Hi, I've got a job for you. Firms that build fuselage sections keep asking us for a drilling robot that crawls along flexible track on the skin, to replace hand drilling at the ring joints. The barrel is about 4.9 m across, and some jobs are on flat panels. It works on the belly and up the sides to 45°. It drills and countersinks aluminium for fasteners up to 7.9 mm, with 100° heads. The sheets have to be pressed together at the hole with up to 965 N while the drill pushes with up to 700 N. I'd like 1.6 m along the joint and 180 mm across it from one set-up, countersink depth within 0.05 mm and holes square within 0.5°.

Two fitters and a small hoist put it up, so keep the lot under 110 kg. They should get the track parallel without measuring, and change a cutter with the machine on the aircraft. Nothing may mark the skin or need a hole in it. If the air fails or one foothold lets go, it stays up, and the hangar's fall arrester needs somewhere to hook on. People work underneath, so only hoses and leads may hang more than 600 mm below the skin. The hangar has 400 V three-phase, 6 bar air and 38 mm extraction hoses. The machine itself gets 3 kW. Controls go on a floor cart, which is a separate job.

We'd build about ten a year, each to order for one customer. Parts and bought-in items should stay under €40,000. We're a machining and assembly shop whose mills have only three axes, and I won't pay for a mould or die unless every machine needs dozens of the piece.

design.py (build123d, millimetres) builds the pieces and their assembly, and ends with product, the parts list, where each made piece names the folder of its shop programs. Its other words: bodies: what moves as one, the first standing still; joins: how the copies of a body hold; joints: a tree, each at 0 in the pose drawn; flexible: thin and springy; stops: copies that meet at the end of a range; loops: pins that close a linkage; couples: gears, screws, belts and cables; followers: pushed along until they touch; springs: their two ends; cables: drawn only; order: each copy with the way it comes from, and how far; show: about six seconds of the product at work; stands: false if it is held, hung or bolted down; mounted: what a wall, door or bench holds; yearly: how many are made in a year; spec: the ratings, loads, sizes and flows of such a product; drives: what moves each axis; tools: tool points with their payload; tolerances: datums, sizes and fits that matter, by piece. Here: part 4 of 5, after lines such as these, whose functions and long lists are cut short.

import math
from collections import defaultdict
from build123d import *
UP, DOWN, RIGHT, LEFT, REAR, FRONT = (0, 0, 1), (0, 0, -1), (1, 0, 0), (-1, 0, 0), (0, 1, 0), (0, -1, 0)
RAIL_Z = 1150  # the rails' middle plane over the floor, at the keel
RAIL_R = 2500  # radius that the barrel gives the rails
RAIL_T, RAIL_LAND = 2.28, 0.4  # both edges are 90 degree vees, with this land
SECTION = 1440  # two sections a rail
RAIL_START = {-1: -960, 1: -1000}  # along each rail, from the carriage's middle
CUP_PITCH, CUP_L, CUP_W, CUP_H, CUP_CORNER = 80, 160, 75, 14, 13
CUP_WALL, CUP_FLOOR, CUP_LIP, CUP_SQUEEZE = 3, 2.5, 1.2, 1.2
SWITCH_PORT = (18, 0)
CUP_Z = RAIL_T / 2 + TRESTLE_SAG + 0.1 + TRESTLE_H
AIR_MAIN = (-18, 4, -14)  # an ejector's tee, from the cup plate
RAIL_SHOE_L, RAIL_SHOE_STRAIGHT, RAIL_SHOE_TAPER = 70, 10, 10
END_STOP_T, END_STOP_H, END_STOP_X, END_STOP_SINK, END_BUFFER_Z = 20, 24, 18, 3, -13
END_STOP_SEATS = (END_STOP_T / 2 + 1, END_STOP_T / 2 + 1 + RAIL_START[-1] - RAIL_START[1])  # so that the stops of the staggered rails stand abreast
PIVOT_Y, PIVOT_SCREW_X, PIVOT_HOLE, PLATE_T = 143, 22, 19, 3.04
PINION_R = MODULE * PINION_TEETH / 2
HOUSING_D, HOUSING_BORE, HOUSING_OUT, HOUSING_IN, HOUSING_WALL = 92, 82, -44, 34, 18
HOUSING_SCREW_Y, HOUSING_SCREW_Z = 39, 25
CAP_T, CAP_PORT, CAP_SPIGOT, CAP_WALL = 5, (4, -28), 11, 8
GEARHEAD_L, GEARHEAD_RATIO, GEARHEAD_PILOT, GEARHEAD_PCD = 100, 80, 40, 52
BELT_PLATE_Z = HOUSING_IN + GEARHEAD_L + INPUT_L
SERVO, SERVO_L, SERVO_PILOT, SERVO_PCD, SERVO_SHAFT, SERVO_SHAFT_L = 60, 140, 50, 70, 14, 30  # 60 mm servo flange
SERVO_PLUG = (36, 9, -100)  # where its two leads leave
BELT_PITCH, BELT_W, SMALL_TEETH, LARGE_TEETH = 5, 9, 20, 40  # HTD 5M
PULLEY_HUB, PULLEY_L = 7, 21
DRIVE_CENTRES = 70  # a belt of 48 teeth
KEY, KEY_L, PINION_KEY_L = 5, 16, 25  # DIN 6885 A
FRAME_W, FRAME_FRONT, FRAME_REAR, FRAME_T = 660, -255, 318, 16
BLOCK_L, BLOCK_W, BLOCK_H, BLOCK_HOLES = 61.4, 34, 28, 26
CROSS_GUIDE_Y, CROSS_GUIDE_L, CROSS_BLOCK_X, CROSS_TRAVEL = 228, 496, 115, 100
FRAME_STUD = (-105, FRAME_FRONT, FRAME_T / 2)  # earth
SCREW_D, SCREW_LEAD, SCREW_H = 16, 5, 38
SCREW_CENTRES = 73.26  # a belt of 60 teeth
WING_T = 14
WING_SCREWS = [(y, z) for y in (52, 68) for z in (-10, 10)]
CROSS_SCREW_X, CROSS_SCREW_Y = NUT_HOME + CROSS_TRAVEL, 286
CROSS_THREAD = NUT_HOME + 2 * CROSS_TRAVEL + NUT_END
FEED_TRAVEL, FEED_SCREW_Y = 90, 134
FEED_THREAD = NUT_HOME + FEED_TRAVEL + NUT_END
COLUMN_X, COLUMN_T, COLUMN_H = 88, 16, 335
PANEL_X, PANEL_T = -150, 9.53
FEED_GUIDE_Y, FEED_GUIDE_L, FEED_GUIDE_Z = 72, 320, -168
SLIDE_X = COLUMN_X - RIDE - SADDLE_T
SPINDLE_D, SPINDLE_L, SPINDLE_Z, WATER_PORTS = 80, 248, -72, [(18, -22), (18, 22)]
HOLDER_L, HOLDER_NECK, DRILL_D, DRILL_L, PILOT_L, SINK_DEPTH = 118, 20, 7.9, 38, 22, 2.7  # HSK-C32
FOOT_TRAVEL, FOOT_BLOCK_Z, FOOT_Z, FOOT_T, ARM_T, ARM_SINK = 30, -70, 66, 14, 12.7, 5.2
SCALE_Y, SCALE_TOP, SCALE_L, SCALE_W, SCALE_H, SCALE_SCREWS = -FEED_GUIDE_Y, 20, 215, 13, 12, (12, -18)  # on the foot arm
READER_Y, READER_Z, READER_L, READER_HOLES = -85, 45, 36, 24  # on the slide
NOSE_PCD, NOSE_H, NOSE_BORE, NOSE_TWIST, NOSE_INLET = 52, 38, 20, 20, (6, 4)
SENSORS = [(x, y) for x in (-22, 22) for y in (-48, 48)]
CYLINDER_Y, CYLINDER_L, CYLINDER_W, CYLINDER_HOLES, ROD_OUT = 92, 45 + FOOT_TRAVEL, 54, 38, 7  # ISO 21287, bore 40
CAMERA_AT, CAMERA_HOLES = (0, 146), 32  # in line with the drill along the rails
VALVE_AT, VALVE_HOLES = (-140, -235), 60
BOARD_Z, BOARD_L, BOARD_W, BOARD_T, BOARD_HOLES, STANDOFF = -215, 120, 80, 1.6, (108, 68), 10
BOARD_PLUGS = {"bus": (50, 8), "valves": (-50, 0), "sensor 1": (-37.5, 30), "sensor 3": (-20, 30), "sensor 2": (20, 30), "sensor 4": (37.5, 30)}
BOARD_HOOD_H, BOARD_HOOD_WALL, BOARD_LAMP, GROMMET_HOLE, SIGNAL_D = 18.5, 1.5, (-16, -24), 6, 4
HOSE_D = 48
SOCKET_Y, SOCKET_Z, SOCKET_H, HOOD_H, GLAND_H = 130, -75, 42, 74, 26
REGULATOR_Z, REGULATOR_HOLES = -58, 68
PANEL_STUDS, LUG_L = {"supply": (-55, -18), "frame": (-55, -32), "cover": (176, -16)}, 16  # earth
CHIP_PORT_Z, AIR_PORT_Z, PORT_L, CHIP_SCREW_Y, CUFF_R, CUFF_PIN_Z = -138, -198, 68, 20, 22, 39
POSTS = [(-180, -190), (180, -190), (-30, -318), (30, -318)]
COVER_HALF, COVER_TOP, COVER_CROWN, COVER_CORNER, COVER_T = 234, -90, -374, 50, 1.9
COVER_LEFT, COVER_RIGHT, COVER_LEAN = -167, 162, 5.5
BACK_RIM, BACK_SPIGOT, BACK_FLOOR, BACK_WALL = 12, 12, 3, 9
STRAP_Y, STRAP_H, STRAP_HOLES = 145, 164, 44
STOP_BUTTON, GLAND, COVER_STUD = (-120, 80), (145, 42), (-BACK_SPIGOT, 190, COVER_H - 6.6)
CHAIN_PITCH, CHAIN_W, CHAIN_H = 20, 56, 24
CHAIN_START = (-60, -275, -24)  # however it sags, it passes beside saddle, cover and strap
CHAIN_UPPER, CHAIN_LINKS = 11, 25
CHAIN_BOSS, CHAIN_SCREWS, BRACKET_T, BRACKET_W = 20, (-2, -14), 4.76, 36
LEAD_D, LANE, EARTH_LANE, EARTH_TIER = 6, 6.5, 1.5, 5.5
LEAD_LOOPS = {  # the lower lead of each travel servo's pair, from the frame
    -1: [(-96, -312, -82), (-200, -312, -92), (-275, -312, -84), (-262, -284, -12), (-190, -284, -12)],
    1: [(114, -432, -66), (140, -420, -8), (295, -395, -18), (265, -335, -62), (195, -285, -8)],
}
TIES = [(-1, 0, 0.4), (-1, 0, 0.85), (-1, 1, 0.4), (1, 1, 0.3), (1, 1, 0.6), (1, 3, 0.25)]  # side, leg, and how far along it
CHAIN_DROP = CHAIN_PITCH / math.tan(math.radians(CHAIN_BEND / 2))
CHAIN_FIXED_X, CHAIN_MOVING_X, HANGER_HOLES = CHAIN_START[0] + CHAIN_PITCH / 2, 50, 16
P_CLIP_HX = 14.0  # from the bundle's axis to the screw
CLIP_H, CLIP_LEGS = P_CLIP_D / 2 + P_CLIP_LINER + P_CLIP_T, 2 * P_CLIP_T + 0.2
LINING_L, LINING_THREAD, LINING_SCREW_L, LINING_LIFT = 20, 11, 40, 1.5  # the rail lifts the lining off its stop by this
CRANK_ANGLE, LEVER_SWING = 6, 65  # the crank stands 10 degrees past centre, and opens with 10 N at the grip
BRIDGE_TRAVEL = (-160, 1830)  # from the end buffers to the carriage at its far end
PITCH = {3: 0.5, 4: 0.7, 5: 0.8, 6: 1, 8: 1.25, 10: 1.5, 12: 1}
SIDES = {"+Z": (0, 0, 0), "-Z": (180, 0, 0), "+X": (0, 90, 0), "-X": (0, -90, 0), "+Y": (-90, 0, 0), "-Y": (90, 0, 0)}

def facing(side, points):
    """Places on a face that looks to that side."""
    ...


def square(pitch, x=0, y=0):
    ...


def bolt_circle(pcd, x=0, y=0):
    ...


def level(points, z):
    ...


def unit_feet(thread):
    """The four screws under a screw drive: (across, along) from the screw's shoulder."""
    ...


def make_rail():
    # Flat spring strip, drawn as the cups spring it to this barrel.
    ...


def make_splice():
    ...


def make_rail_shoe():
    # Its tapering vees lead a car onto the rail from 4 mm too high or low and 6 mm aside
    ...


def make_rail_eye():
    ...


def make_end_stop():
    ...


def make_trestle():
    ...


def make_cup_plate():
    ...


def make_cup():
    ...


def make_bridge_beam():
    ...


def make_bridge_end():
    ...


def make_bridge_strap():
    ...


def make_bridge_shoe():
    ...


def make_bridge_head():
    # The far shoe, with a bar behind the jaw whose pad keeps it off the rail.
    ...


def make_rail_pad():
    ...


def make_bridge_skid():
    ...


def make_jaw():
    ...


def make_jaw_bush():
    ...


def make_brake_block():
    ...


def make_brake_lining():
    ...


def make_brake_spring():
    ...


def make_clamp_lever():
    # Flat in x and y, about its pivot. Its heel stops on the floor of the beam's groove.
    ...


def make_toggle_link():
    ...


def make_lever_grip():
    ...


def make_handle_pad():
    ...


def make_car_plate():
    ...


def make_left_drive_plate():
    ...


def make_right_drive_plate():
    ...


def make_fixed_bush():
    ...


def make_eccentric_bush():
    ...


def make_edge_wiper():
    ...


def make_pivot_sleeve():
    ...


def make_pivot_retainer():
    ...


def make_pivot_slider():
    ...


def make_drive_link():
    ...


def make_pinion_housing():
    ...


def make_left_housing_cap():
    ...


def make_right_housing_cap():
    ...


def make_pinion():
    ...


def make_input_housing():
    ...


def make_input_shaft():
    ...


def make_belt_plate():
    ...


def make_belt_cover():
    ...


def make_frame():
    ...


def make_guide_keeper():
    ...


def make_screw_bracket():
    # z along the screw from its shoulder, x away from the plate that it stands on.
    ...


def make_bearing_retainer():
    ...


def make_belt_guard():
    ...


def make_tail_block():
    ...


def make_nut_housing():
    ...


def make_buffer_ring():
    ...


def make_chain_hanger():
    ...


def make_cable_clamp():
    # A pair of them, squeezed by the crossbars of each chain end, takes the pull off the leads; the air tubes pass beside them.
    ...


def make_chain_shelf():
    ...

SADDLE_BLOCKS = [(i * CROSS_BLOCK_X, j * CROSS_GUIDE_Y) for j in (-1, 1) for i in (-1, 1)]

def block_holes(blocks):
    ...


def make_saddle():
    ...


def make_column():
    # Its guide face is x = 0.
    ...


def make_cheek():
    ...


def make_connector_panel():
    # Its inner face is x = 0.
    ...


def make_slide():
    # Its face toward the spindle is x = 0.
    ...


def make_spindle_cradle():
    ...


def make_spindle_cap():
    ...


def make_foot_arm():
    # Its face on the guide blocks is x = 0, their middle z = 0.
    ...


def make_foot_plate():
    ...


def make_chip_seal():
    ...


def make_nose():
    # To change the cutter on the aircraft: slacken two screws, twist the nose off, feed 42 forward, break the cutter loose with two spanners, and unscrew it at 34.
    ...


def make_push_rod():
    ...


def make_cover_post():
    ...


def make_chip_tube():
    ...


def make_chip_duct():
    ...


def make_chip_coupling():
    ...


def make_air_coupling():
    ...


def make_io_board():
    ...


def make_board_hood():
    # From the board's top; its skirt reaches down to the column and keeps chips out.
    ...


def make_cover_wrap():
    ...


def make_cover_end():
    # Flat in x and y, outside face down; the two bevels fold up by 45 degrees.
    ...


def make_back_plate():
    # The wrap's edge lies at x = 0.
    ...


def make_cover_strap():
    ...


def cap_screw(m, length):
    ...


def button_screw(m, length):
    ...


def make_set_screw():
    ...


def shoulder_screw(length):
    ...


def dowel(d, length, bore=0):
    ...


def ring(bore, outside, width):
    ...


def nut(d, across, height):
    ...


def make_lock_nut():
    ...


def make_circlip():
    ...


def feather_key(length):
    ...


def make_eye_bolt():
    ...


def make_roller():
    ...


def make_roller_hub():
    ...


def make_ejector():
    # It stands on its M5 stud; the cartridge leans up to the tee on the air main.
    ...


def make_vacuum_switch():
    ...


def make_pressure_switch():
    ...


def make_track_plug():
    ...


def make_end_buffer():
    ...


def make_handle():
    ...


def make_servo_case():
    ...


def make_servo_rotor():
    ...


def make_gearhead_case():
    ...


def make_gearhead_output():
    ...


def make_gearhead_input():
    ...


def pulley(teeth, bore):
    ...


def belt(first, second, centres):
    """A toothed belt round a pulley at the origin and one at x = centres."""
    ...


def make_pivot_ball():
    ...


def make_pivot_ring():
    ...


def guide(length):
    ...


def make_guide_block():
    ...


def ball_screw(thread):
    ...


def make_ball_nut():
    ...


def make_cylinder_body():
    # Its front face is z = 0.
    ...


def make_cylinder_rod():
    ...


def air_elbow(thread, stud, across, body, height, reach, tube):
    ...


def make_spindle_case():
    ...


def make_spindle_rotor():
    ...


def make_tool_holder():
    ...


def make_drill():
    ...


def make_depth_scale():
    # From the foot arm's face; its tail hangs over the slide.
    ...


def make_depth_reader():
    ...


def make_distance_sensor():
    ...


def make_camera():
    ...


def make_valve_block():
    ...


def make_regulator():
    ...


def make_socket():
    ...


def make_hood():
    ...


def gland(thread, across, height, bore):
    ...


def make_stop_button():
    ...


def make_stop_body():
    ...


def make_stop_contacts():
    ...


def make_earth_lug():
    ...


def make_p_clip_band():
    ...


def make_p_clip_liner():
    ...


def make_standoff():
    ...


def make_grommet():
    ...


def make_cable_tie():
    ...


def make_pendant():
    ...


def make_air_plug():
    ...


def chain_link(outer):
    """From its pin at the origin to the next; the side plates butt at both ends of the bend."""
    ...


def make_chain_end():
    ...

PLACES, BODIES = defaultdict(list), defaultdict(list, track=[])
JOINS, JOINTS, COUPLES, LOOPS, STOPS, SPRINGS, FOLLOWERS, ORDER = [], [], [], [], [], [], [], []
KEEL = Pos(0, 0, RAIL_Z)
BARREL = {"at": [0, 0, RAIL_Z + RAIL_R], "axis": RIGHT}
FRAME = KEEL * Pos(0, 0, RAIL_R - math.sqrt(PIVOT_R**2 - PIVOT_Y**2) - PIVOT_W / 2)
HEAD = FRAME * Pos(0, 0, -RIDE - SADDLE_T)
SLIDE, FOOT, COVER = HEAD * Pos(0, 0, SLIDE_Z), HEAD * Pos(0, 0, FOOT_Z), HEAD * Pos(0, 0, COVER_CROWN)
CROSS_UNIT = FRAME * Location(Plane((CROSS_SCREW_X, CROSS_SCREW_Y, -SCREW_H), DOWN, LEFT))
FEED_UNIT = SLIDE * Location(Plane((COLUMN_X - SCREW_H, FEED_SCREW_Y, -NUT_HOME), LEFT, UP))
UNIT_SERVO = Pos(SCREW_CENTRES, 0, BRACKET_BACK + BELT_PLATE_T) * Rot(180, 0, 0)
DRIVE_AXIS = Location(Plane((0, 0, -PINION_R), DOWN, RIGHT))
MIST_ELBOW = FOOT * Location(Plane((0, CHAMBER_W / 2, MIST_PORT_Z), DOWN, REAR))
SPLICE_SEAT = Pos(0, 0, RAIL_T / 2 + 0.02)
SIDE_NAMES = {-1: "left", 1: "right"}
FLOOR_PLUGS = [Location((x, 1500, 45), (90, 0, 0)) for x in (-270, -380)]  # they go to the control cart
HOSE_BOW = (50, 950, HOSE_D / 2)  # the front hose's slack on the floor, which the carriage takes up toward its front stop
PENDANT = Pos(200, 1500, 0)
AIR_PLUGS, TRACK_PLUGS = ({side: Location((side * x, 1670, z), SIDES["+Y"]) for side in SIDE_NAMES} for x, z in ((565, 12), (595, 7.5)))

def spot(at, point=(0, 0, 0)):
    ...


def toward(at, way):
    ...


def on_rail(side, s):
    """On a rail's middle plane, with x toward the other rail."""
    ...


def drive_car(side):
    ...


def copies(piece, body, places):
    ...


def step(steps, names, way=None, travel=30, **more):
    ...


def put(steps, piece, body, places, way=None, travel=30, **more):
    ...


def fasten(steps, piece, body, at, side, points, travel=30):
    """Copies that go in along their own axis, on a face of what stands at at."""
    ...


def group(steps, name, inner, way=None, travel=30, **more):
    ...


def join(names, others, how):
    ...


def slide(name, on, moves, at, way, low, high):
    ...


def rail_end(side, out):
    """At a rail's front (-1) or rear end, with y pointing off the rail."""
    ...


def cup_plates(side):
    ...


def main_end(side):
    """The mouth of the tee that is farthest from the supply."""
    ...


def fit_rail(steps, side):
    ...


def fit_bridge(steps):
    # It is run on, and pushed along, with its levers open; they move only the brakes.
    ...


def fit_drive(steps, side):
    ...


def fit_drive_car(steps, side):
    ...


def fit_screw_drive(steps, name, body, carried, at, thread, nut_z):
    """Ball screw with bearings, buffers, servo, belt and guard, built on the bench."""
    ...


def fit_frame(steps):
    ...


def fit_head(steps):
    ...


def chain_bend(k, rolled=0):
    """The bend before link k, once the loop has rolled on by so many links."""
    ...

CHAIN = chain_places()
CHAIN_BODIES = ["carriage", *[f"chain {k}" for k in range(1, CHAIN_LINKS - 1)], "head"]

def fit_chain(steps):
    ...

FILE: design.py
def fit_carriage(steps):
    motors, head, unit = {}, [], []
    fit_frame(steps)
    motors["feed"] = fit_head(head)
    group(steps, "head", head, DOWN, 120)
    fasten(steps, "Screw M4x16", "head", HEAD, "-Z", level(block_holes(SADDLE_BLOCKS), 2.5))
    motors["cross"], near, far = fit_screw_drive(unit, "cross", "carriage", "head", CROSS_UNIT, CROSS_THREAD, CROSS_SCREW_X)
    STOPS.extend([{"joint": "cross", "at": CROSS_TRAVEL, "between": near}, {"joint": "cross", "at": -CROSS_TRAVEL, "between": far}])
    group(steps, "cross drive", unit, DOWN, 60)
    fasten(steps, "Screw M6x20", "carriage", CROSS_UNIT, "-X", [(6 - SCREW_H - FRAME_T, y, z) for y, z in unit_feet(CROSS_THREAD)])
    fasten(steps, "Screw M5x25", "head", HEAD, "-Z", [(z, CROSS_SCREW_Y - y, -WING_T) for y, z in WING_SCREWS])
    fit_chain(steps)
    for side in SIDE_NAMES:
        fit_drive_car(steps, side)
    return motors


def fit_cover(steps):
    back, inner, shell = COVER * Pos(COVER_RIGHT, 0), [], []
    fasten(steps, "Cover post", "head", HEAD, "+X", [(COLUMN_X + COLUMN_T, y, z) for y, z in POSTS])
    put(inner, "Back plate", "head", back)
    button = back * Location((BACK_RIM, *STOP_BUTTON), SIDES["+X"])
    step(inner, copies("Stop body", "head", button) + copies("Stop button", "head", button), RIGHT)
    fasten(inner, "Stop nut", "head", button, "-Z", [(0, 0, -BACK_FLOOR)])
    put(inner, "Stop contacts", "head", button, LEFT)
    fasten(inner, "Small gland", "head", back, "+X", [(BACK_RIM, *GLAND)])
    fasten(inner, "Gland nut", "head", back, "-X", [(BACK_RIM - BACK_FLOOR, *GLAND)])
    fasten(inner, "Earth lug", "head", back, "-X", [COVER_STUD])
    fasten(inner, "Screw M4x10", "head", back * Pos(-1, 0), "-X", [COVER_STUD])
    group(steps, "back", inner, RIGHT, 60)
    fasten(steps, "Button screw M6x12", "head", HEAD, "+X", [(COVER_RIGHT + BACK_RIM, y, z) for y, z in POSTS])
    wrap = put(shell, "Cover wrap", "head", COVER)
    end = COVER * Pos(COVER_LEFT, 0) * Rot(0, -COVER_LEAN, 0) * Location(Plane.YZ)
    join(put(shell, "Cover end", "head", end, LEFT), wrap, "weld")  # TIG, dressed flush
    group(steps, "cover", shell, DOWN, 300)
    x = -BACK_SPIGOT / 2
    straps = {"-Z": [(x, j * STRAP_Y, 0) for j in (-1, 1)], "-Y": [(x, -COVER_HALF, STRAP_H)], "+Y": [(x, COVER_HALF, STRAP_H)]}
    for side, points in straps.items():
        fasten(steps, "Cover strap", "head", back, side, points)
        for strap in facing(side, points):
            fasten(steps, "Button screw M4x12", "head", back * strap, "+Z", [(0, j * STRAP_HOLES / 2, PLATE_T) for j in (-1, 1)])


def fit_hoods(steps):
    for y in (-SOCKET_Y, SOCKET_Y):
        x = PANEL_X - PANEL_T - SOCKET_H
        fasten(steps, "Hood", "head", HEAD, "-X", [(x, y, SOCKET_Z)])
        fasten(steps, "Hose gland", "head", HEAD, "-X", [(x - HOOD_H, y, SOCKET_Z)])
    for at in FLOOR_PLUGS:
        put(steps, "Cart plug", "track", at, UP)
        fasten(steps, "Hose gland", "track", at, "+Z", [(0, 0, HOOD_H)])
    step(steps, copies("Pendant", "track", PENDANT) + copies("Pendant stop", "track", PENDANT * Pos(0, 34, 25)), UP)
    put(steps, "Air plug", "track", list(AIR_PLUGS.values()), UP)
    put(steps, "Track plug", "track", list(TRACK_PLUGS.values()), UP)


def tie_place(side, leg, share):
    start, end = (Vector(corner) for corner in LEAD_LOOPS[side][leg : leg + 2])
    return Location(Plane(start + (end - start) * share, (end - start).cross(Vector(UP)), end - start))


def fit_ties(steps):
    put(steps, "Cable tie", "carriage", [FRAME * Pos(0, 0, LANE / 2) * tie_place(*tie) for tie in TIES], in_place="tied")


TRAVEL = (-240, 1590)  # it follows the rails, however they are bent
JOINTS.append({"name": "travel", "type": "hinge", "on": "track", "moves": "carriage", **BARREL, "range": [math.degrees(s / RAIL_R) for s in TRAVEL]})
slide("cross", "carriage", "head", HEAD, RIGHT, -CROSS_TRAVEL, CROSS_TRAVEL)
slide("feed", "head", "slide", SLIDE, UP, 0, FEED_TRAVEL)
slide("foot", "head", "foot", FOOT, UP, 0, FOOT_TRAVEL)
BRIDGE_FREE = {"left lever": LEVER_SWING, "right lever": LEVER_SWING, "travel": math.degrees(TRAVEL[1] / RAIL_R)}
JOINTS.append({"name": "bridge", "type": "hinge", "on": "track", "moves": "bridge", **BARREL, "range": [math.degrees(s / RAIL_R) for s in BRIDGE_TRAVEL], "after": BRIDGE_FREE, "holds_by": ["Brake lining-1", "Rail-1"]})

def fit_end_stops(steps, out):
    """On both rails' front (-1) or rear ends."""
    for side in SIDE_NAMES:
        at = rail_end(side, out) * SPLICE_SEAT * Pos(0, END_STOP_SEATS[side == out], -RAIL_T)
        put(steps, "End stop", "track", at, toward(at, DOWN))
        fasten(steps, "Screw M5x30", "track", at, "-Z", [(i * END_STOP_X, 0, END_STOP_SINK - END_STOP_H) for i in (-1, 1)], 35)
        fasten(steps, "End buffer", "track", at, "-Y", [(0, -END_STOP_T / 2, END_BUFFER_Z)], 20)


def fit_all():
    for side, name in SIDE_NAMES.items():
        rail = []
        fit_rail(rail, side)
        group(ORDER, f"{name} rail", rail, DOWN)
    fit_end_stops(ORDER, 1)  # so that the carriage cannot roll off the far ends
    carriage, bridge = [], []
    motors = fit_carriage(carriage)
    group(ORDER, "carriage", carriage, DOWN, 50, turn={**BARREL, "angle": -32})  # it runs on over the rail shoes
    for side, name in SIDE_NAMES.items():
        drive = []
        motors[name] = fit_drive(drive, side)
        group(ORDER, f"{name} drive", drive, toward(drive_car(side), DOWN), 40)  # the pinion comes into mesh
        fasten(ORDER, "Screw M6x30", "carriage", drive_car(side) * DRIVE_AXIS, "+X", [(1, j * HOUSING_SCREW_Y, HOUSING_SCREW_Z) for j in (-1, 1)], 60)
    fit_bridge(bridge)
    group(ORDER, "bridge", bridge, DOWN, 50, turn={**BARREL, "angle": -10})
    fit_end_stops(ORDER, -1)
    fit_ties(ORDER)
    fit_cover(ORDER)
    fit_hoods(ORDER)
    return motors


MOTORS = fit_all()


# ================================================================ cables and tubes
POWER, FEEDBACK, WRAPPED, SIGNAL, AIR = "orange plastic", "green plastic", "#b9b9b4 plastic", "black plastic", "#2a62d0 plastic"
RED, EARTH = "#d9532c plastic", "green-yellow plastic"
SOCKET_X = PANEL_X - PANEL_T
BOARD_X = COLUMN_X + COLUMN_T + STANDOFF + BOARD_T
LOOM_X, RISER_X = BOARD_X + 42, BOARD_X + 14  # where the leads run behind the board's hood, and up beside it


def waypoint(body, point, way):
    return [body, [round(v, 2) for v in point], [round(v, 4) for v in way]]


def bends(body, at, corners, radius):
    """Points with their directions along a run through corners, rounded as widely as it allows."""
    points = [corner if isinstance(corner, Vector) else Vector(spot(at, corner)) for corner in corners]
    legs = [b - a for a, b in zip(points, points[1:])]
    ways = [leg.normalized() for leg in legs]
    wanted = [0, *[radius * math.tan(math.radians(a.get_angle(b)) / 2) for a, b in zip(ways, ways[1:])], 0]
    room = [min(1, leg.length / max(a + b, 1)) for leg, a, b in zip(legs, wanted, wanted[1:])]
    run = [(points[0], ways[0])]
    for k in range(1, len(legs)):
        cut = wanted[k] * min(room[k - 1], room[k])
        run += [(points[k] - ways[k - 1] * cut, ways[k - 1]), (points[k] + ways[k] * cut, ways[k])]
    run.append((points[-1], ways[-1]))
    return [waypoint(body, *stop) for stop, last in zip(run, [None, *run]) if not last or (stop[0] - last[0]).length > 3]


def cable(d, finish, *runs):
    return {"d": d, "finish": finish, "through": sum(runs, [])}


def on(at, *points):
    return [Vector(spot(at, point)) for point in points]


def via_chain(d, finish, lane, tier, before, after):
    """From the carriage, through the energy chain and over the cover's edge, into the head."""
    x, y, z = CHAIN_START[0], CHAIN_START[1] + lane * LANE, CHAIN_START[2]
    inside = [waypoint(body, spot(at, (CHAIN_PITCH / 2, lane * LANE, tier)), toward(at, RIGHT)) for body, at in zip(CHAIN_BODIES, CHAIN)]
    entry, low = on(HEAD, (x - 10, y, z + tier)), z - CHAIN_DROP - tier
    arc = [(CHAIN_MOVING_X, y, low), (CHAIN_MOVING_X - 45, y, low), (-45, y, after[0][2]), (after[0][0], y, after[0][2])]
    return cable(d, finish, bends("carriage", FRAME, before + entry, 4.5 * d), inside[2:-2:2], bends("head", HEAD, arc + after, 4.5 * d))


def to_socket(x, y, z):
    return [(x, y, z), (SOCKET_X, y, z)]


def to_board(plug):
    y, z = BOARD_PLUGS[plug]
    return [(LOOM_X, y, BOARD_Z + z), (BOARD_X, y, BOARD_Z + z)]


def lead_loop(side, lift):
    """The corners of a travel servo's loop, and the ties between them."""
    points = []
    for leg, corner in enumerate(LEAD_LOOPS[side]):
        points += [corner, *[tie_place(*tie).position for tie in TIES if tie[:2] == (side, leg)]]
    return [(x, y, z + lift) for x, y, z in points]


def servo_leads():
    leads, (out, across, back) = [], SERVO_PLUG
    for k, finish in enumerate((POWER, FEEDBACK)):
        way, apart = 2 * k - 1, k * LANE
        left, right = (drive_car(side) * DRIVE_AXIS * Pos(DRIVE_CENTRES + out, -side * way * across, BELT_PLATE_Z + back) for side in SIDE_NAMES)
        cross, feed = (unit * UNIT_SERVO * Pos(out, way * across, back) for unit in (CROSS_UNIT, FEED_UNIT))
        edge, front, rear = FRAME_W / 2 + CLIP_H, FRAME_FRONT - CLIP_H, FRAME_REAR + CLIP_H
        low, high = ((FRAME_T - LANE) / 2 + reach + apart for reach in (-P_CLIP_HX, P_CLIP_HX))
        runs = [
            on(left, (0, 0, 0), (0, 0, 88)) + lead_loop(-1, apart) + [(-140, -295 + apart, -65)],
            on(right, (0, 0, 0), (0, 0, 70)) + lead_loop(1, apart) + [(120, front, high), (-155, front, high), (-155, -282 + apart, -65)],
            on(cross, (0, 0, 0), (0, 0, 60)) + [(108 - apart, 350, -147), (108 - apart, 345, -70), (70, rear, low), (-edge, rear, low), (-edge, front, low), (-205, front, low), (-150, -268 + apart, -65)],
        ]
        for n, run in enumerate(runs):
            lane = 2 * n + k - 3
            x = -112 + lane * LANE / 2
            inner = [(x, -150, -50 - 7 * n), (-107, -60, -50 - 7 * n), *to_socket(-107, SOCKET_Y, -50 - 7 * n)] if k else to_socket(x, 14 * n - SOCKET_Y - 20, -72)
            leads.append(via_chain(LEAD_D, WRAPPED if n == 2 else finish, lane, 0, run, inner))
        inner = [(-118, 146, -240), *to_socket(-118, 146, -92)] if k else [(-112, 60, -240), (-112, -114, -240), *to_socket(-112, -114, -92)]
        leads.append(cable(LEAD_D, finish, bends("head", HEAD, on(feed, (0, 0, 0), (0, 0, 34)) + inner, 27)))
    plug = SPINDLE_Z - SPINDLE_L - 12
    leads.append(cable(9, POWER, bends("slide", HEAD, [(-30, 0, plug), (-45, 0, plug)], 40), bends("head", HEAD, [(-105, -140, -255), *to_socket(-105, -140, -92)], 40)))
    return leads


def earth_leads():
    supply, frame, cover = ([(PANEL_X + 2.5, y - LUG_L - run, z) for run in (0, 14)] for y, z in PANEL_STUDS.values())
    x, y, z = FRAME_STUD
    drop = [(x, y - 2.5, z - LUG_L), (x, y - 2.5, -60)]
    x, y, z = COVER_RIGHT + COVER_STUD[0] - 2.5, COVER_STUD[1] - LUG_L, COVER_CROWN + COVER_STUD[2]
    return [
        cable(3, EARTH, bends("head", HEAD, [*supply, (-132, -107, -18), *to_socket(-132, -SOCKET_Y, -52)], 14)),
        via_chain(3, EARTH, EARTH_LANE, EARTH_TIER, drop, [(-120, -150, -45), (-120, -110, -32), *frame[::-1]]),
        cable(3, EARTH, bends("head", HEAD, [*cover, (-90, 146, -16), (-50, y - 14, -30), (60, y - 14, z), (x, y - 14, z), (x, y, z)], 14)),
    ]


def signal_leads():
    stop_y, stop_z = STOP_BUTTON[0], COVER_CROWN + STOP_BUTTON[1]
    reader = [(SLIDE_X - SCALE_H / 2, READER_Y, READER_Z - READER_L / 2 - run) for run in (0, 20)]
    leads = [
        cable(SIGNAL_D, SIGNAL, bends("head", HEAD, [(SOCKET_X, 154, -76), (RISER_X, 154, -76), (LOOM_X, 130, BOARD_Z), *to_board("bus")], 20)),
        cable(5, SIGNAL, bends("head", HEAD, [(137, stop_y + 19, stop_z), (137, 110, stop_z), *to_socket(137, 110, -95)], 24)),
        cable(5, SIGNAL, bends("head", HEAD, [(CAMERA_AT[0], 131, -36), *to_socket(CAMERA_AT[0], 131, -80)], 24)),
        cable(SIGNAL_D, SIGNAL, bends("head", HEAD, [(58, -120, VALVE_AT[1] + 19), (58, -120, -165), (LOOM_X, -120, -165), *to_board("valves")], 20)),
        cable(SIGNAL_D, SIGNAL, bends("slide", SLIDE, reader, 30), bends("head", HEAD, [(-62, READER_Y, -285), (-62, READER_Y, -215), (-62, 75, -215), (-62, 75, -140), (-62, 158, -140), *to_socket(-62, 158, -106)], 30)),
    ]
    for k, (x, y) in enumerate(SENSORS):
        out, aside, down = math.copysign(140, y), math.copysign(48, x), -50 + x / 4
        tail = bends("foot", FOOT, [(x, y, -30), (x, y, -44), (x, 1.4 * y, -44)], 14)
        leads.append(cable(SIGNAL_D, SIGNAL, tail, bends("head", HEAD, [(1.3 * x, 0.7 * out, 34), (aside, 0.85 * out, 50), (aside, out, 36), (aside, out, down), (RISER_X, out, down), *to_board(f"sensor {k + 1}")], 16)))
    gland = (GLAND[0], COVER_CROWN + GLAND[1])
    hang = [waypoint("head", spot(KEEL, point), way) for point, way in (((205, 128, -640), (-0.1, -0.8, -1)), ((200, -33, -856), (0, -0.4, -1)))]
    inside = [*to_socket(RISER_X - 8, 138, -98)[::-1], (RISER_X - 8, *gland), (COVER_RIGHT + 66, *gland), *on(KEEL, (228, 180, -525), (224, 174, -558))]
    leads.append(cable(LEAD_D, RED, bends("head", HEAD, inside, 30), hang, bends("track", PENDANT, [(0, -160, 18), (0, -65, 18)], 30)))
    return leads


def wet_tubes():
    """Cooling water to the spindle and back, and oil mist to the foot, from the rear socket's fluid contacts."""
    tubes, z = [], SPINDLE_Z - SPINDLE_L - 14
    for k, (x, y) in enumerate(WATER_PORTS):
        riser = (-96 + 12 * k, 106 + 14 * k)
        tubes.append(cable(6, AIR, bends("slide", HEAD, [(x - 21, y, z), (-48, y, z), (-48, y, z + 27)], 27), bends("head", HEAD, [(*riser, -165), *to_socket(*riser, -108)], 27)))
    mist = bends("head", HEAD, [(-54, 52, 8), (-54, 52, -40), (-54, 104, -40), (SOCKET_X, 104, -40)], 18)
    return [*tubes, cable(4, AIR, bends("foot", MIST_ELBOW, [(18.5, 0, 12), (26, 0, 12)], 18), mist)]


def track_lines():
    """Each rail has its own air tube and its own lead. Both leave its rear end outward, behind the rollers' way."""
    lines = []
    for side in SIDE_NAMES:
        plates, beyond = cup_plates(side)[::-1], RAIL_START[side] + 2 * SECTION + RAIL_SHOE_L
        for d, finish, plug, length, lane, reach in ((8, RED, AIR_PLUGS[side], 70, AIR_MAIN, 70), (SIGNAL_D, SIGNAL, TRACK_PLUGS[side], 44, (*SWITCH_PORT, AIR_MAIN[2]), 100)):
            corners = on(on_rail(side, beyond + reach) * Pos(0, 0, CUP_Z), (-160 - reach, 0, lane[2]), (lane[0], 0, lane[2] - 4))
            run = [waypoint("track", spot(plate, lane), toward(plate, (0, side, 0))) for plate in plates]
            supply = bends("track", plug, [(0, 0, length), (0, 0, 170), *corners, *on(plates[0], lane)], 70)
            if finish == RED:
                lines += [cable(d, RED, supply), cable(d, SIGNAL, run)]
            else:
                turn = bends("track", plates[-1], [(lane[0], side * 30, lane[2]), (lane[0], side * 66, lane[2]), (AIR_MAIN[0], side * 66, lane[2]), *on(main_end(side), (0, 0, 34))], 18)
                lines.append(cable(d, SIGNAL, supply, run[1:], turn))
    return lines


def air_tubes():
    face, (valve_y, valve_z), elbow_x = COLUMN_X - 44, VALVE_AT, SOCKET_X + 27
    tubes = [
        [(elbow_x, -21, AIR_PORT_Z), (elbow_x, -76, AIR_PORT_Z), (elbow_x, -76, REGULATOR_Z - 10), (elbow_x, -40, REGULATOR_Z - 10)],
        [(-126, -28, REGULATOR_Z - 28), (-126, -28, -160), (-60, -118, valve_z - 30), (COLUMN_X - 16, -118, valve_z - 30)],
    ]
    x = -CYLINDER_W / 2 - 14
    for k, z in enumerate((-8.2, 8.2 - CYLINDER_L)):
        near, far, port_z = valve_y - 24 + 12 * k, valve_y + 12 + 12 * k, valve_z + 10
        tubes.append([(x, -CYLINDER_Y - 21, z), (x, near, z), (x, near, port_z), (face, near, port_z)])
        tubes.append([(x, CYLINDER_Y - 21, z), (x, 42 - 8 * k, z), (-72 - 20 * k, 42 - 8 * k, -190), (-72 - 20 * k, far, -190), (0, far, port_z), (face, far, port_z)])
    tubes = [cable(6, AIR, bends("head", HEAD, tube, 27)) for tube in tubes]
    for side in SIDE_NAMES:
        elbow = drive_car(side) * DRIVE_AXIS * Pos(CAP_PORT[0], -side * CAP_PORT[1], HOUSING_OUT - CAP_T - 12)
        along_frame = [(-215, -268, 12)] if side < 0 else [(280, FRAME_FRONT + 2, FRAME_T + 4), (-135, FRAME_FRONT + 2, FRAME_T + 4), (-170, -264, FRAME_T + 4)]
        run = on(elbow, (18.5, 0, 0), (45, 0, 0)) + [(side * 340, -280, FRAME_T + 2), *along_frame, (-165, -258, -65 + 2.3 * side)]
        port = (valve_y - 18 + 6 * side, valve_z - 10)
        tubes.append(via_chain(4, SIGNAL, 3, 2.3 * side, run, [(-85, port[0], -76 - 2.3 * side), (-85, *port), (face, *port)]))
    return tubes


def hoses():
    """Loose sleeves over leads and tubes of 9 mm at most, each drawn as one cable"""
    mouth = SOCKET_X - SOCKET_H - HOOD_H - GLAND_H
    hangs = [[(-366, -92, -245), (-0.05, 0.6, -1)], [(-362, -25, -365), (0.03, 0.45, -1)], [(-350, 159, -786), (0, 0.4, -1)]], [[(-390, 70, -400), (0, -0.4, -1)], [(-370, -120, -876), (0, -0.25, -1)]]
    bows = [waypoint("track", HOSE_BOW, REAR)], []
    return [
        cable(HOSE_D, "black fabric", [waypoint("head", spot(HEAD, (mouth, y, SOCKET_Z)), LEFT)], [waypoint("head", spot(KEEL, point), way) for point, way in hang], bow, [waypoint("track", spot(plug, (0, 0, HOOD_H + GLAND_H)), toward(plug, DOWN))])
        for y, hang, bow, plug in zip((-SOCKET_Y, SOCKET_Y), hangs, bows, FLOOR_PLUGS)
    ]


CABLES = servo_leads() + earth_leads() + signal_leads() + air_tubes() + wet_tubes() + track_lines() + hoses()


def placed(name, piece):
    return [place * piece for place in PLACES[name]]


if __name__ == "__main__":
    assembly = Compound(children=[
        *placed("Rail", make_rail()),  # Rail
        *placed("Splice", make_splice()),  # Splice
        *placed("Rail shoe", make_rail_shoe()),  # Rail shoe
        *placed("Rail eye", make_rail_eye()),  # Rail eye
        *placed("End stop", make_end_stop()),  # End stop
        *placed("End buffer", make_end_buffer()),  # End buffer
        *placed("Trestle", make_trestle()),  # Trestle
        *placed("Cup plate", make_cup_plate()),  # Cup plate
        *placed("Cup", make_cup()),  # Cup
        *placed("Ejector", make_ejector()),  # Ejector
        *placed("Vacuum switch", make_vacuum_switch()),  # Vacuum switch
        *placed("Pressure switch", make_pressure_switch()),  # Pressure switch
        *placed("Bridge beam", make_bridge_beam()),  # Bridge beam
        *placed("Bridge end", make_bridge_end()),  # Bridge end
        *placed("Bridge strap", make_bridge_strap()),  # Bridge strap
        *placed("Bridge shoe", make_bridge_shoe()),  # Bridge shoe
        *placed("Bridge head", make_bridge_head()),  # Bridge head
        *placed("Rail pad", make_rail_pad()),  # Rail pad
        *placed("Bridge skid", make_bridge_skid()),  # Bridge skid
        *placed("Jaw", make_jaw()),  # Jaw
        *placed("Jaw bush", make_jaw_bush()),  # Jaw bush
        *placed("Brake block", make_brake_block()),  # Brake block
        *placed("Brake lining", make_brake_lining()),  # Brake lining
        *placed("Brake spring", make_brake_spring()),  # Brake spring
        *placed("Clamp lever", make_clamp_lever()),  # Clamp lever
        *placed("Toggle link", make_toggle_link()),  # Toggle link
        *placed("Lever grip", make_lever_grip()),  # Lever grip
        *placed("Handle pad", make_handle_pad()),  # Handle pad
        *placed("Handle", make_handle()),  # Handle
        *placed("Car plate", make_car_plate()),  # Car plate
        *placed("Left drive plate", make_left_drive_plate()),  # Left drive plate
        *placed("Right drive plate", make_right_drive_plate()),  # Right drive plate
        *placed("Fixed bush", make_fixed_bush()),  # Fixed bush
        *placed("Eccentric bush", make_eccentric_bush()),  # Eccentric bush
        *placed("Edge wiper", make_edge_wiper()),  # Edge wiper
        *placed("Pivot sleeve", make_pivot_sleeve()),  # Pivot sleeve
        *placed("Pivot retainer", make_pivot_retainer()),  # Pivot retainer
        *placed("Pivot slider", make_pivot_slider()),  # Pivot slider
        *placed("Drive link", make_drive_link()),  # Drive link
        *placed("Roller", make_roller()),  # Roller
        *placed("Roller hub", make_roller_hub()),  # Roller hub
        *placed("Pivot ring", make_pivot_ring()),  # Pivot ring
        *placed("Pivot ball", make_pivot_ball()),  # Pivot ball
        *placed("Pinion housing", make_pinion_housing()),  # Pinion housing
        *placed("Left housing cap", make_left_housing_cap()),  # Left housing cap
        *placed("Right housing cap", make_right_housing_cap()),  # Right housing cap
        *placed("Pinion", make_pinion()),  # Pinion
        *placed("Input housing", make_input_housing()),  # Input housing
        *placed("Input shaft", make_input_shaft()),  # Input shaft
        *placed("Belt plate", make_belt_plate()),  # Belt plate
        *placed("Belt cover", make_belt_cover()),  # Belt cover
        *placed("Gearhead case", make_gearhead_case()),  # Gearhead case
        *placed("Gearhead output", make_gearhead_output()),  # Gearhead output
        *placed("Gearhead input", make_gearhead_input()),  # Gearhead input
        *placed("Servo case", make_servo_case()),  # Servo case
        *placed("Servo rotor", make_servo_rotor()),  # Servo rotor
        *placed("Small pulley", pulley(SMALL_TEETH, SERVO_SHAFT)),  # Small pulley
        *placed("Large pulley", pulley(LARGE_TEETH, 10)),  # Large pulley
        *placed("Drive belt", belt(SMALL_TEETH, SMALL_TEETH, DRIVE_CENTRES)),  # Drive belt
        *placed("Screw belt", belt(LARGE_TEETH, SMALL_TEETH, SCREW_CENTRES)),  # Screw belt
        *placed("Bearing 6002 outer", ring(20.5, 32, 9)),  # Bearing 6002 outer
        *placed("Bearing 6002 inner", ring(15, 20.4, 9)),  # Bearing 6002 inner
        *placed("Bearing 6000 outer", ring(15.2, 26, 8)),  # Bearing 6000 outer
        *placed("Bearing 6000 inner", ring(10, 15.1, 8)),  # Bearing 6000 inner
        *placed("Circlip", make_circlip()),  # Circlip
        *placed("Bearing 7001 outer", ring(20, 28, 8)),  # Bearing 7001 outer
        *placed("Bearing 7001 inner", ring(12, 19.9, 8)),  # Bearing 7001 inner
        *placed("Elbow M5", air_elbow(5, 4, 8, 10.5, 12, 18.5, 4)),  # Elbow M5
        *placed("Elbow G18", air_elbow(9.73, 6, 13, 12.8, 14, 21, 6)),  # Elbow G18
        *placed("Frame", make_frame()),  # Frame
        *placed("Guide keeper", make_guide_keeper()),  # Guide keeper
        *placed("Screw bracket", make_screw_bracket()),  # Screw bracket
        *placed("Bearing retainer", make_bearing_retainer()),  # Bearing retainer
        *placed("Belt guard", make_belt_guard()),  # Belt guard
        *placed("Tail block", make_tail_block()),  # Tail block
        *placed("Nut housing", make_nut_housing()),  # Nut housing
        *placed("Buffer ring", make_buffer_ring()),  # Buffer ring
        *placed("Chain hanger", make_chain_hanger()),  # Chain hanger
        *placed("Chain shelf", make_chain_shelf()),  # Chain shelf
        *placed("Cable clamp", make_cable_clamp()),  # Cable clamp
        *placed("Eye bolt", make_eye_bolt()),  # Eye bolt
        *placed("Cross guide", guide(CROSS_GUIDE_L)),  # Cross guide
        *placed("Cross guide block", make_guide_block()),  # Cross guide block
        *placed("Cross screw", ball_screw(CROSS_THREAD)),  # Cross screw
        *placed("Cross nut", make_ball_nut()),  # Cross nut
        *placed("Feed guide", guide(FEED_GUIDE_L)),  # Feed guide
        *placed("Feed guide block", make_guide_block()),  # Feed guide block
        *placed("Feed screw", ball_screw(FEED_THREAD)),  # Feed screw
        *placed("Feed nut", make_ball_nut()),  # Feed nut
        *placed("Shaft nut", nut(12, 17, 8)),  # Shaft nut
        *placed("Inner chain link", chain_link(False)),  # Inner chain link
        *placed("Outer chain link", chain_link(True)),  # Outer chain link
        *placed("Chain end", make_chain_end()),  # Chain end
        *placed("Saddle", make_saddle()),  # Saddle
        *placed("Column", make_column()),  # Column
        *placed("Cheek", make_cheek()),  # Cheek
        *placed("Connector panel", make_connector_panel()),  # Connector panel
        *placed("Slide", make_slide()),  # Slide
        *placed("Spindle cradle", make_spindle_cradle()),  # Spindle cradle
        *placed("Spindle cap", make_spindle_cap()),  # Spindle cap
        *placed("Foot arm", make_foot_arm()),  # Foot arm
        *placed("Foot plate", make_foot_plate()),  # Foot plate
        *placed("Nose", make_nose()),  # Nose
        *placed("Chip seal", make_chip_seal()),  # Chip seal
        *placed("Push rod", make_push_rod()),  # Push rod
        *placed("Cover post", make_cover_post()),  # Cover post
        *placed("Chip tube", make_chip_tube()),  # Chip tube
        *placed("Chip duct", make_chip_duct()),  # Chip duct
        *placed("Chip coupling", make_chip_coupling()),  # Chip coupling
        *placed("Air coupling", make_air_coupling()),  # Air coupling
        *placed("IO board", make_io_board()),  # IO board
        *placed("Board hood", make_board_hood()),  # Board hood
        *placed("Grommet", make_grommet()),  # Grommet
        *placed("Spindle case", make_spindle_case()),  # Spindle case
        *placed("Spindle rotor", make_spindle_rotor()),  # Spindle rotor
        *placed("Tool holder", make_tool_holder()),  # Tool holder
        *placed("Drill", make_drill()),  # Drill
        *placed("Depth scale", make_depth_scale()),  # Depth scale
        *placed("Depth reader", make_depth_reader()),  # Depth reader
        *placed("Cylinder body", make_cylinder_body()),  # Cylinder body
        *placed("Cylinder rod", make_cylinder_rod()),  # Cylinder rod
        *placed("Distance sensor", make_distance_sensor()),  # Distance sensor
        *placed("Sensor nut", nut(12, 15, 2.5)),  # Sensor nut
        *placed("Camera", make_camera()),  # Camera
        *placed("Valve block", make_valve_block()),  # Valve block
        *placed("Regulator", make_regulator()),  # Regulator
        *placed("Socket", make_socket()),  # Socket
        *placed("Hood", make_hood()),  # Hood
        *placed("Cart plug", make_hood()),  # Cart plug
        *placed("Hose gland", gland(40, 44, GLAND_H, 30)),  # Hose gland
        *placed("Small gland", gland(12, 15, 20, LEAD_D)),  # Small gland
        *placed("Gland nut", nut(12, 15, 2.8)),  # Gland nut
        *placed("Stop body", make_stop_body()),  # Stop body
        *placed("Stop button", make_stop_button()),  # Stop button
        *placed("Stop nut", ring(22, 29, 6)),  # Stop nut
        *placed("Stop contacts", make_stop_contacts()),  # Stop contacts
        *placed("Air plug", make_air_plug()),  # Air plug
        *placed("Track plug", make_track_plug()),  # Track plug
        *placed("Pendant", make_pendant()),  # Pendant
        *placed("Pendant stop", make_stop_button()),  # Pendant stop
        *placed("Cable tie", make_cable_tie()),  # Cable tie
        *placed("Earth lug", make_earth_lug()),  # Earth lug
        *placed("P-clip band", make_p_clip_band()),  # P-clip band
        *placed("P-clip liner", make_p_clip_liner()),  # P-clip liner
        *placed("Standoff", make_standoff()),  # Standoff
        *placed("Cover wrap", make_cover_wrap()),  # Cover wrap
        *placed("Cover end", make_cover_end()),  # Cover end
        *placed("Back plate", make_back_plate()),  # Back plate
        *placed("Cover strap", make_cover_strap()),  # Cover strap
        *placed("Rail screw", button_screw(5, 10)),  # Rail screw
        *placed("Button screw M4x8", button_screw(4, 8)),  # Button screw M4x8
        *placed("Button screw M4x12", button_screw(4, 12)),  # Button screw M4x12
        *placed("Button screw M6x12", button_screw(6, 12)),  # Button screw M6x12
        *placed("Screw M3x16", cap_screw(3, 16)),  # Screw M3x16
        *placed("Screw M3x25", cap_screw(3, 25)),  # Screw M3x25
        *placed("Screw M4x10", cap_screw(4, 10)),  # Screw M4x10
        *placed("Screw M4x12", cap_screw(4, 12)),  # Screw M4x12
        *placed("Screw M4x14", cap_screw(4, 14)),  # Screw M4x14
        *placed("Screw M4x16", cap_screw(4, 16)),  # Screw M4x16
        *placed("Screw M4x20", cap_screw(4, 20)),  # Screw M4x20
        *placed("Screw M4x25", cap_screw(4, 25)),  # Screw M4x25
        *placed("Screw M4x35", cap_screw(4, 35)),  # Screw M4x35
        *placed("Screw M4x45", cap_screw(4, 45)),  # Screw M4x45
        *placed("Screw M5x12", cap_screw(5, 12)),  # Screw M5x12
        *placed("Screw M5x16", cap_screw(5, 16)),  # Screw M5x16
        *placed("Screw M5x20", cap_screw(5, 20)),  # Screw M5x20
        *placed("Screw M5x25", cap_screw(5, 25)),  # Screw M5x25
        *placed("Screw M5x30", cap_screw(5, 30)),  # Screw M5x30
        *placed("Screw M5x90", cap_screw(5, 90)),  # Screw M5x90
        *placed("Screw M6x20", cap_screw(6, 20)),  # Screw M6x20
        *placed("Screw M6x25", cap_screw(6, 25)),  # Screw M6x25
        *placed("Screw M6x30", cap_screw(6, 30)),  # Screw M6x30
        *placed("Screw M6x35", cap_screw(6, 35)),  # Screw M6x35
        *placed("Screw M6x45", cap_screw(6, 45)),  # Screw M6x45
        *placed("Screw M8x50", cap_screw(8, 50)),  # Screw M8x50
        *placed("Set screw", make_set_screw()),  # Set screw
        *placed("Shoulder screw 6x10", shoulder_screw(10)),  # Shoulder screw 6x10
        *placed("Shoulder screw 6x40", shoulder_screw(LINING_SCREW_L)),  # Shoulder screw 6x40
        *placed("Pin 4x10", dowel(4, 10)),  # Pin 4x10
        *placed("Pin 5x20", dowel(5, 20)),  # Pin 5x20
        *placed("Pin 5x30", dowel(5, 30)),  # Pin 5x30
        *placed("Spring pin 5x12", dowel(5, 12, 3)),  # Spring pin 5x12
        *placed("Spring pin 5x20", dowel(5, 20, 3)),  # Spring pin 5x20
        *placed("Spring pin 5x30", dowel(5, 30, 3)),  # Spring pin 5x30
        *placed("Spring pin 6x30", dowel(6, 30, 3.6)),  # Spring pin 6x30
        *placed("Lock nut M5", make_lock_nut()),  # Lock nut M5
        *placed("Pivot washer", ring(8.4, 16, 3)),  # Pivot washer
        *placed("End washer", ring(5.3, 20, 2)),  # End washer
        *placed("Pinion key", feather_key(PINION_KEY_L)),  # Pinion key
        *placed("Key", feather_key(KEY_L)),  # Key
    ])

ALUMINIUM, SHEET, STAINLESS, FREE_STAINLESS, ACETAL = "aluminium 6061-T6", "aluminium 5052-H32", "stainless steel 304", "stainless steel 303", "acetal (POM)"
BLACK, WHITE, COVER_WHITE, BLUE, DARK_BLUE, GREY = "black plastic", "white plastic", "#e4e2dc paint", "#4f86d6 paint", "#24447e paint", "#8a8884 paint"
SERVO_MOTOR = "AC servo motor 60 mm, 200 W, 0.64 N m, 3000 rpm, with 24 V brake and absolute encoder"
GEARHEAD = "planetary gearbox 60 mm, 80:1, 44 N m rated, 70 N m peak, sealed"
SPINDLE = "water-cooled motor spindle 80 mm, 2.2 kW, 3.5 N m, 6000 rpm, HSK-C32"
GUIDE = "profile rail and carriage 15, standard, {} long, 11.4 kN"
BALL_SCREW = "ball screw and nut 16 x 5, thread {:g} long, 13.5 kN"
CYLINDER = "short-stroke air cylinder, bore 40, stroke 30, double-acting, 10 bar"
WHEEL = "V guide wheel 12 x 44 x 16, sealed double-row ball bearing, 5.9 kN"
LINEAR_SCALE = "absolute magnetic linear encoder, scale bar and read head, 130 travel, 5 micron, IP67, 24 V 1 W"
PENDANT_UNIT = "pendant switch with two jog buttons, and a latching stop and a three-position enabling switch of two channels each, 24 V"
TAIL_BEARING = "deep groove ball bearing 6000-2RS C3, 10 x 26 x 8"
INPUT_BEARING = "deep groove ball bearing 6002-2RS C3, 15 x 32 x 9"
ANGULAR = "angular contact ball bearing 7001, 12 x 28 x 8, matched back to back"
P_CLIP = "P-clip 13 mm, band 12 wide, rubber-lined steel, M5"
PIVOT = "spherical plain bearing GE 12, 12 x 22 x 10"
ENERGY_CHAIN = "energy chain 46 x 19 inside, pitch 20, radius 38"
CONNECTOR = "heavy-duty rectangular connector, size 32 B, modular inserts 500 V 16 A, with two locking levers"
STOP = "latching mushroom stop switch for a 22 mm hole, two forced-opening contacts, 24 V 2 A"
CYLINDER_PORTS = [{"male": False, "d": 9.73, "pitch": 0.907, "from": [0, CYLINDER_W / 2, z], "to": [0, CYLINDER_W / 2 - 7.5, z]} for z in (-8.2, 8.2 - CYLINDER_L)]

SERVO_TORQUE, SERVO_AMPS, SERVO_RPM, EFFICIENCY = 0.64, 1.6, 3000, 0.85
AMPLIFIER_LIMIT = {"travel": 2.56, "cross": 4.75, "feed": 1.6}  # A; they spare gearhead and rack, and keep the feed from jacking the cups off the skin
PINION_FORCE = SERVO_TORQUE * GEARHEAD_RATIO * EFFICIENCY / PINION_R * 1000
TRAVEL_SPEED = SERVO_RPM / 60 / GEARHEAD_RATIO * 2 * math.pi * PINION_R
TRAVEL_DRIVE = {"joint": "travel", "rated": round(PINION_FORCE * RAIL_R / 1000), "peak": round(AMPLIFIER_LIMIT["travel"] / SERVO_AMPS * PINION_FORCE * RAIL_R / 1000), "speed": round(math.degrees(TRAVEL_SPEED / RAIL_R), 1), "brake": True}
SCREW_GAIN = LARGE_TEETH / SMALL_TEETH * 2 * math.pi * EFFICIENCY / SCREW_LEAD * 1000
SCREW_DRIVE = {"rated": round(SERVO_TORQUE * SCREW_GAIN), "speed": SERVO_RPM / 60 * SMALL_TEETH / LARGE_TEETH * SCREW_LEAD, "brake": True}


def made(folder, material=ALUMINIUM, finish="aluminium", **more):
    return {"folder": folder, "material": material, "finish": finish, **more}


def bought(name, material, finish, grams, *threads):
    return {"bought": name, "material": material, "finish": finish, "grams": grams, **({"threads": list(threads)} if threads else {})}


def standard(name, finish="stainless steel"):
    return {"bought": name, "finish": finish}


def male(d, start, end, pitch=None):
    return {"male": True, "d": d, "pitch": pitch or PITCH[d], "from": [0, 0, start], "to": [0, 0, end]}


def female(d, points, start, end, pitch=None):
    return [{"male": False, "d": d, "pitch": pitch or PITCH[d], "from": [x, y, start], "to": [x, y, end]} for x, y in points]


def set_thread(bore_radius):
    return {"male": False, "d": 4, "pitch": 0.7, "from": [bore_radius, 0, PULLEY_HUB / 2], "to": [12, 0, PULLEY_HUB / 2]}


def hole_cycle(turns):
    skin = RAIL_Z + CUP_Z + CUP_H - CUP_SQUEEZE - HEAD.position.Z
    return [
        {"move": {"foot": round(skin - FOOT_Z - FOOT_T - NOSE_H, 1)}, "seconds": 0.3},
        {"move": {"feed": round(skin + SINK_DEPTH + PILOT_L - SPINDLE_Z - HOLDER_L - DRILL_L, 1), "spindle": 360 * (turns + 4)}, "seconds": 0.7},
        {"move": {"feed": 0, "spindle": 360 * (turns + 6)}, "seconds": 0.7},
        {"move": {"foot": 0}, "seconds": 0.3},
    ]


def step_on(travel, rolled):
    """A step along the rails and across them; the chain's loop rolls on by a link for two pitches of cross travel."""
    links = {CHAIN_BODIES[k]: chain_bend(k, rolled) - chain_bend(k) for k in range(CHAIN_LINKS) if chain_bend(k, 2) != chain_bend(k, -2)}
    return {"move": {"travel": travel, "cross": 2 * CHAIN_PITCH * rolled, **links}, "seconds": 0.6, "steady": True}


product = {
    "name": "Flexible-track aircraft drilling robot",
    "yearly": 10,
    "pieces": {
        "Rail": made("rail", "spring steel", "blackened steel"),
        "Splice": made("splice"),
        "Rail shoe": made("rail_shoe", "aluminium 7075-T6"),
        "Rail eye": made("rail_eye", STAINLESS, "stainless steel"),
        "End stop": made("end_stop"),
        "End buffer": bought("rubber stop buffer 20 x 15, with one steel stud M6 x 18", "rubber", "black rubber", 13, male(6, 0, -18)),
        "Trestle": made("trestle", "aluminium A356", "aluminium"),
        "Cup plate": made("cup_plate", ALUMINIUM, "#26242a paint"),
        "Cup": made("cup", "rubber NBR", "black rubber"),
        "Ejector": bought("vacuum ejector, nozzle 0.4, with check valve and vent button, M5 swivel and tee for 8 mm tube, -85 kPa from 4 bar", "brass", "nickel", 19, male(5, 0, -4)),
        "Vacuum switch": bought("miniature vacuum switch M5 with lamp, shuts at -60 kPa, 24 V 0.1 A", "pbt", BLACK, 7, male(5, 0, -4)),
        "Pressure switch": bought("pressure switch with an 8 mm push-in stem, shuts at 4 bar, 24 V 0.1 A", "pbt", BLACK, 6),
        "Bridge beam": made("bridge_beam", ALUMINIUM, BLUE),
        "Bridge end": made("bridge_end", ALUMINIUM, DARK_BLUE),
        "Bridge strap": made("bridge_strap", STAINLESS, "stainless steel"),
        "Bridge shoe": made("bridge_shoe"),
        "Bridge head": made("bridge_head", ALUMINIUM, DARK_BLUE),
        "Rail pad": made("rail_pad", ACETAL, WHITE),
        "Bridge skid": made("bridge_skid", ACETAL, BLACK),
        "Jaw": made("jaw"),
        "Jaw bush": made("jaw_bush", FREE_STAINLESS, "stainless steel"),
        "Brake block": made("brake_block"),

        "Brake lining": made("brake_lining", "phenolic laminate", "#5a3a22 plastic"),
        "Brake spring": made("brake_spring", "spring steel", "bright steel"),
        "Clamp lever": made("clamp_lever", "aluminium 7075-T6"),
        "Toggle link": made("toggle_link", STAINLESS, "stainless steel"),
        "Lever grip": made("lever_grip", "PA12", "#d8404c plastic"),
        "Handle pad": made("handle_pad", ALUMINIUM, BLUE),
        "Handle": bought("bow handle, 170 between holes for M6", "PA6-GF30", BLACK, 95),
        "Car plate": made("car_plate"),
        "Left drive plate": made("left_drive_plate"),
        "Right drive plate": made("right_drive_plate"),
        "Fixed bush": made("fixed_bush", FREE_STAINLESS, "stainless steel"),
        "Eccentric bush": made("eccentric_bush", FREE_STAINLESS, "stainless steel"),
        "Edge wiper": made("edge_wiper", ACETAL, BLACK),
        "Pivot sleeve": made("pivot_sleeve", "alloy steel 42CrMo4", "blackened steel"),
        "Pivot retainer": made("pivot_retainer", STAINLESS, "stainless steel"),
        "Pivot slider": made("pivot_slider", "phosphor bronze", "bronze"),
        "Drive link": made("drive_link"),
        "Roller": bought(WHEEL, "bearing steel", "bright steel", 96),
        "Roller hub": bought(WHEEL, "bearing steel", "bright steel", 29),
        "Pivot ring": bought(PIVOT, "bearing steel", "bright steel", 9),
        "Pivot ball": bought(PIVOT, "bearing steel", "bright steel", 8),
        "Pinion housing": made("pinion_housing"),
        "Left housing cap": made("left_housing_cap"),
        "Right housing cap": made("right_housing_cap"),
        "Pinion": made("pinion", "alloy steel 42CrMo4", "blackened steel"),
        "Input housing": made("input_housing"),
        "Input shaft": made("input_shaft", "alloy steel 42CrMo4", "blackened steel"),
        "Belt plate": made("belt_plate"),
        "Belt cover": made("belt_cover", "PA12", BLACK),
        "Gearhead case": bought(GEARHEAD, "steel", "aluminium", 760, *female(5, bolt_circle(GEARHEAD_PCD), 0, 10), *female(5, bolt_circle(SERVO_PCD), GEARHEAD_L, GEARHEAD_L - 11)),
        "Gearhead output": bought(GEARHEAD, "steel", "bright steel", 290, *female(5, [(0, 0)], -38.5, -25.5)),
        "Gearhead input": bought(GEARHEAD, "steel", "bright steel", 70),
        "Servo case": bought(SERVO_MOTOR, "aluminium", "black paint", 1030),
        "Servo rotor": bought(SERVO_MOTOR, "steel", "bright steel", 270),
        "Small pulley": bought("timing pulley HTD 5M, 20 teeth, 9 mm belt, bore 14", "aluminium 6061", "aluminium", 28, set_thread(7)),
        "Large pulley": bought("timing pulley HTD 5M, 40 teeth, 9 mm belt, bore 10", "aluminium 6061", "aluminium", 115, set_thread(5)),
        "Drive belt": {**bought("timing belt round-tooth 5 mm, 9 wide, endless, 240 long, 48 teeth", "rubber", "black rubber", 7), "flexible": True},
        "Screw belt": {**bought("timing belt round-tooth 5 mm, 9 wide, endless, 300 long, 60 teeth", "rubber", "black rubber", 9), "flexible": True},
        "Bearing 6002 outer": bought(INPUT_BEARING, "bearing steel", "bright steel", 21),
        "Bearing 6002 inner": bought(INPUT_BEARING, "bearing steel", "bright steel", 9),
        "Bearing 6000 outer": bought(TAIL_BEARING, "bearing steel", "bright steel", 14),
        "Bearing 6000 inner": bought(TAIL_BEARING, "bearing steel", "bright steel", 5),
        "Circlip": bought("shaft circlip DIN 471 10 x 1, groove 9.6 x 1.1", "spring steel", "blackened steel", 0.43),
        "Bearing 7001 outer": bought(ANGULAR, "bearing steel", "bright steel", 14),
        "Bearing 7001 inner": bought(ANGULAR, "bearing steel", "bright steel", 7),
        "Elbow M5": bought("push-in elbow M5, 4 mm tube, swivelling, 10 bar", "pbt", "#2a62d0 plastic", 5, male(5, 0, -4)),
        "Elbow G18": bought("push-in elbow G1/8, 6 mm tube, swivelling, 10 bar", "pbt", "#2a62d0 plastic", 13, male(9.73, 0, -6, 0.907)),
        "Frame": made("frame"),
        "Guide keeper": made("guide_keeper", FREE_STAINLESS, "stainless steel"),
        "Screw bracket": made("screw_bracket"),
        "Bearing retainer": made("bearing_retainer", STAINLESS, "stainless steel"),
        "Belt guard": made("belt_guard", "PA12", BLACK),
        "Tail block": made("tail_block"),
        "Nut housing": made("nut_housing"),
        "Buffer ring": made("buffer_ring", "rubber NBR", "black rubber"),
        "Chain hanger": made("chain_hanger", STAINLESS, "stainless steel"),
        "Chain shelf": made("chain_shelf", STAINLESS, "stainless steel"),
        "Cable clamp": made("cable_clamp", "rubber NBR", "black rubber"),
        "Eye bolt": bought("eye bolt DIN580 M10, 230 kg", "forged steel C15E", "blackened steel", 93, male(10, 0, -17)),
        "Cross guide": bought(GUIDE.format(CROSS_GUIDE_L), "bearing steel", "ground steel", 720),
        "Cross guide block": bought(GUIDE.format(CROSS_GUIDE_L), "bearing steel", "ground steel", 180, *female(4, square(BLOCK_HOLES), BLOCK_H, BLOCK_H - 5)),
        "Cross screw": bought(BALL_SCREW.format(CROSS_THREAD), "bearing steel", "bright steel", 440, male(12, -14.5, -26)),
        "Cross nut": bought(BALL_SCREW.format(CROSS_THREAD), "bearing steel", "grey steel", 220),
        "Feed guide": bought(GUIDE.format(FEED_GUIDE_L), "bearing steel", "ground steel", 465),
        "Feed guide block": bought(GUIDE.format(FEED_GUIDE_L), "bearing steel", "ground steel", 180, *female(4, square(BLOCK_HOLES), BLOCK_H, BLOCK_H - 5)),
        "Feed screw": bought(BALL_SCREW.format(FEED_THREAD), "bearing steel", "bright steel", 280, male(12, -14.5, -26)),
        "Feed nut": bought(BALL_SCREW.format(FEED_THREAD), "bearing steel", "grey steel", 220),
        "Shaft nut": bought("precision lock nut M12x1", "steel", "blackened steel", 9, *female(12, [(0, 0)], 0, 8)),
        "Inner chain link": bought(ENERGY_CHAIN, "PA6", BLACK, 8),
        "Outer chain link": bought(ENERGY_CHAIN, "PA6", BLACK, 8),
        "Chain end": bought(ENERGY_CHAIN, "PA6", BLACK, 14, *female(4, [(CHAIN_PITCH / 2, y) for y in CHAIN_SCREWS], CHAIN_BOSS, CHAIN_BOSS - 10.5)),
        "Saddle": made("saddle"),
        "Column": made("column", threads=[{"male": False, "d": 8, "pitch": 1.25, "from": [0, y, z], "to": [COLUMN_T, y, z]} for y, z in POSTS]),
        "Cheek": made("cheek"),
        "Connector panel": made("connector_panel", ALUMINIUM, "dark grey paint", threads=[{"male": False, "d": 20, "pitch": 1.5, "from": [0, 0, AIR_PORT_Z], "to": [-PANEL_T, 0, AIR_PORT_Z]}]),
        "Slide": made("slide"),
        "Spindle cradle": made("spindle_cradle"),
        "Spindle cap": made("spindle_cap"),
        "Foot arm": made("foot_arm"),
        "Foot plate": made("foot_plate", threads=female(12, SENSORS, 0, FOOT_T)),
        "Nose": made("nose", FREE_STAINLESS, "stainless steel"),
        "Chip seal": made("chip_seal", ACETAL, BLACK),
        "Push rod": made("push_rod", FREE_STAINLESS, "stainless steel"),
        "Cover post": made("cover_post", FREE_STAINLESS, "stainless steel", threads=[male(8, -3, -12)]),
        "Chip tube": made("chip_tube", "PA12", BLACK),
        "Chip duct": made("chip_duct", "PA12", BLACK),
        "Chip coupling": made("chip_coupling"),
        "Air coupling": made("air_coupling", threads=[male(20, -3, -13, 1.5)]),
        "IO board": made("io_board", "FR4", "green plastic"),
        "Board hood": made("board_hood", "PA12", BLACK),
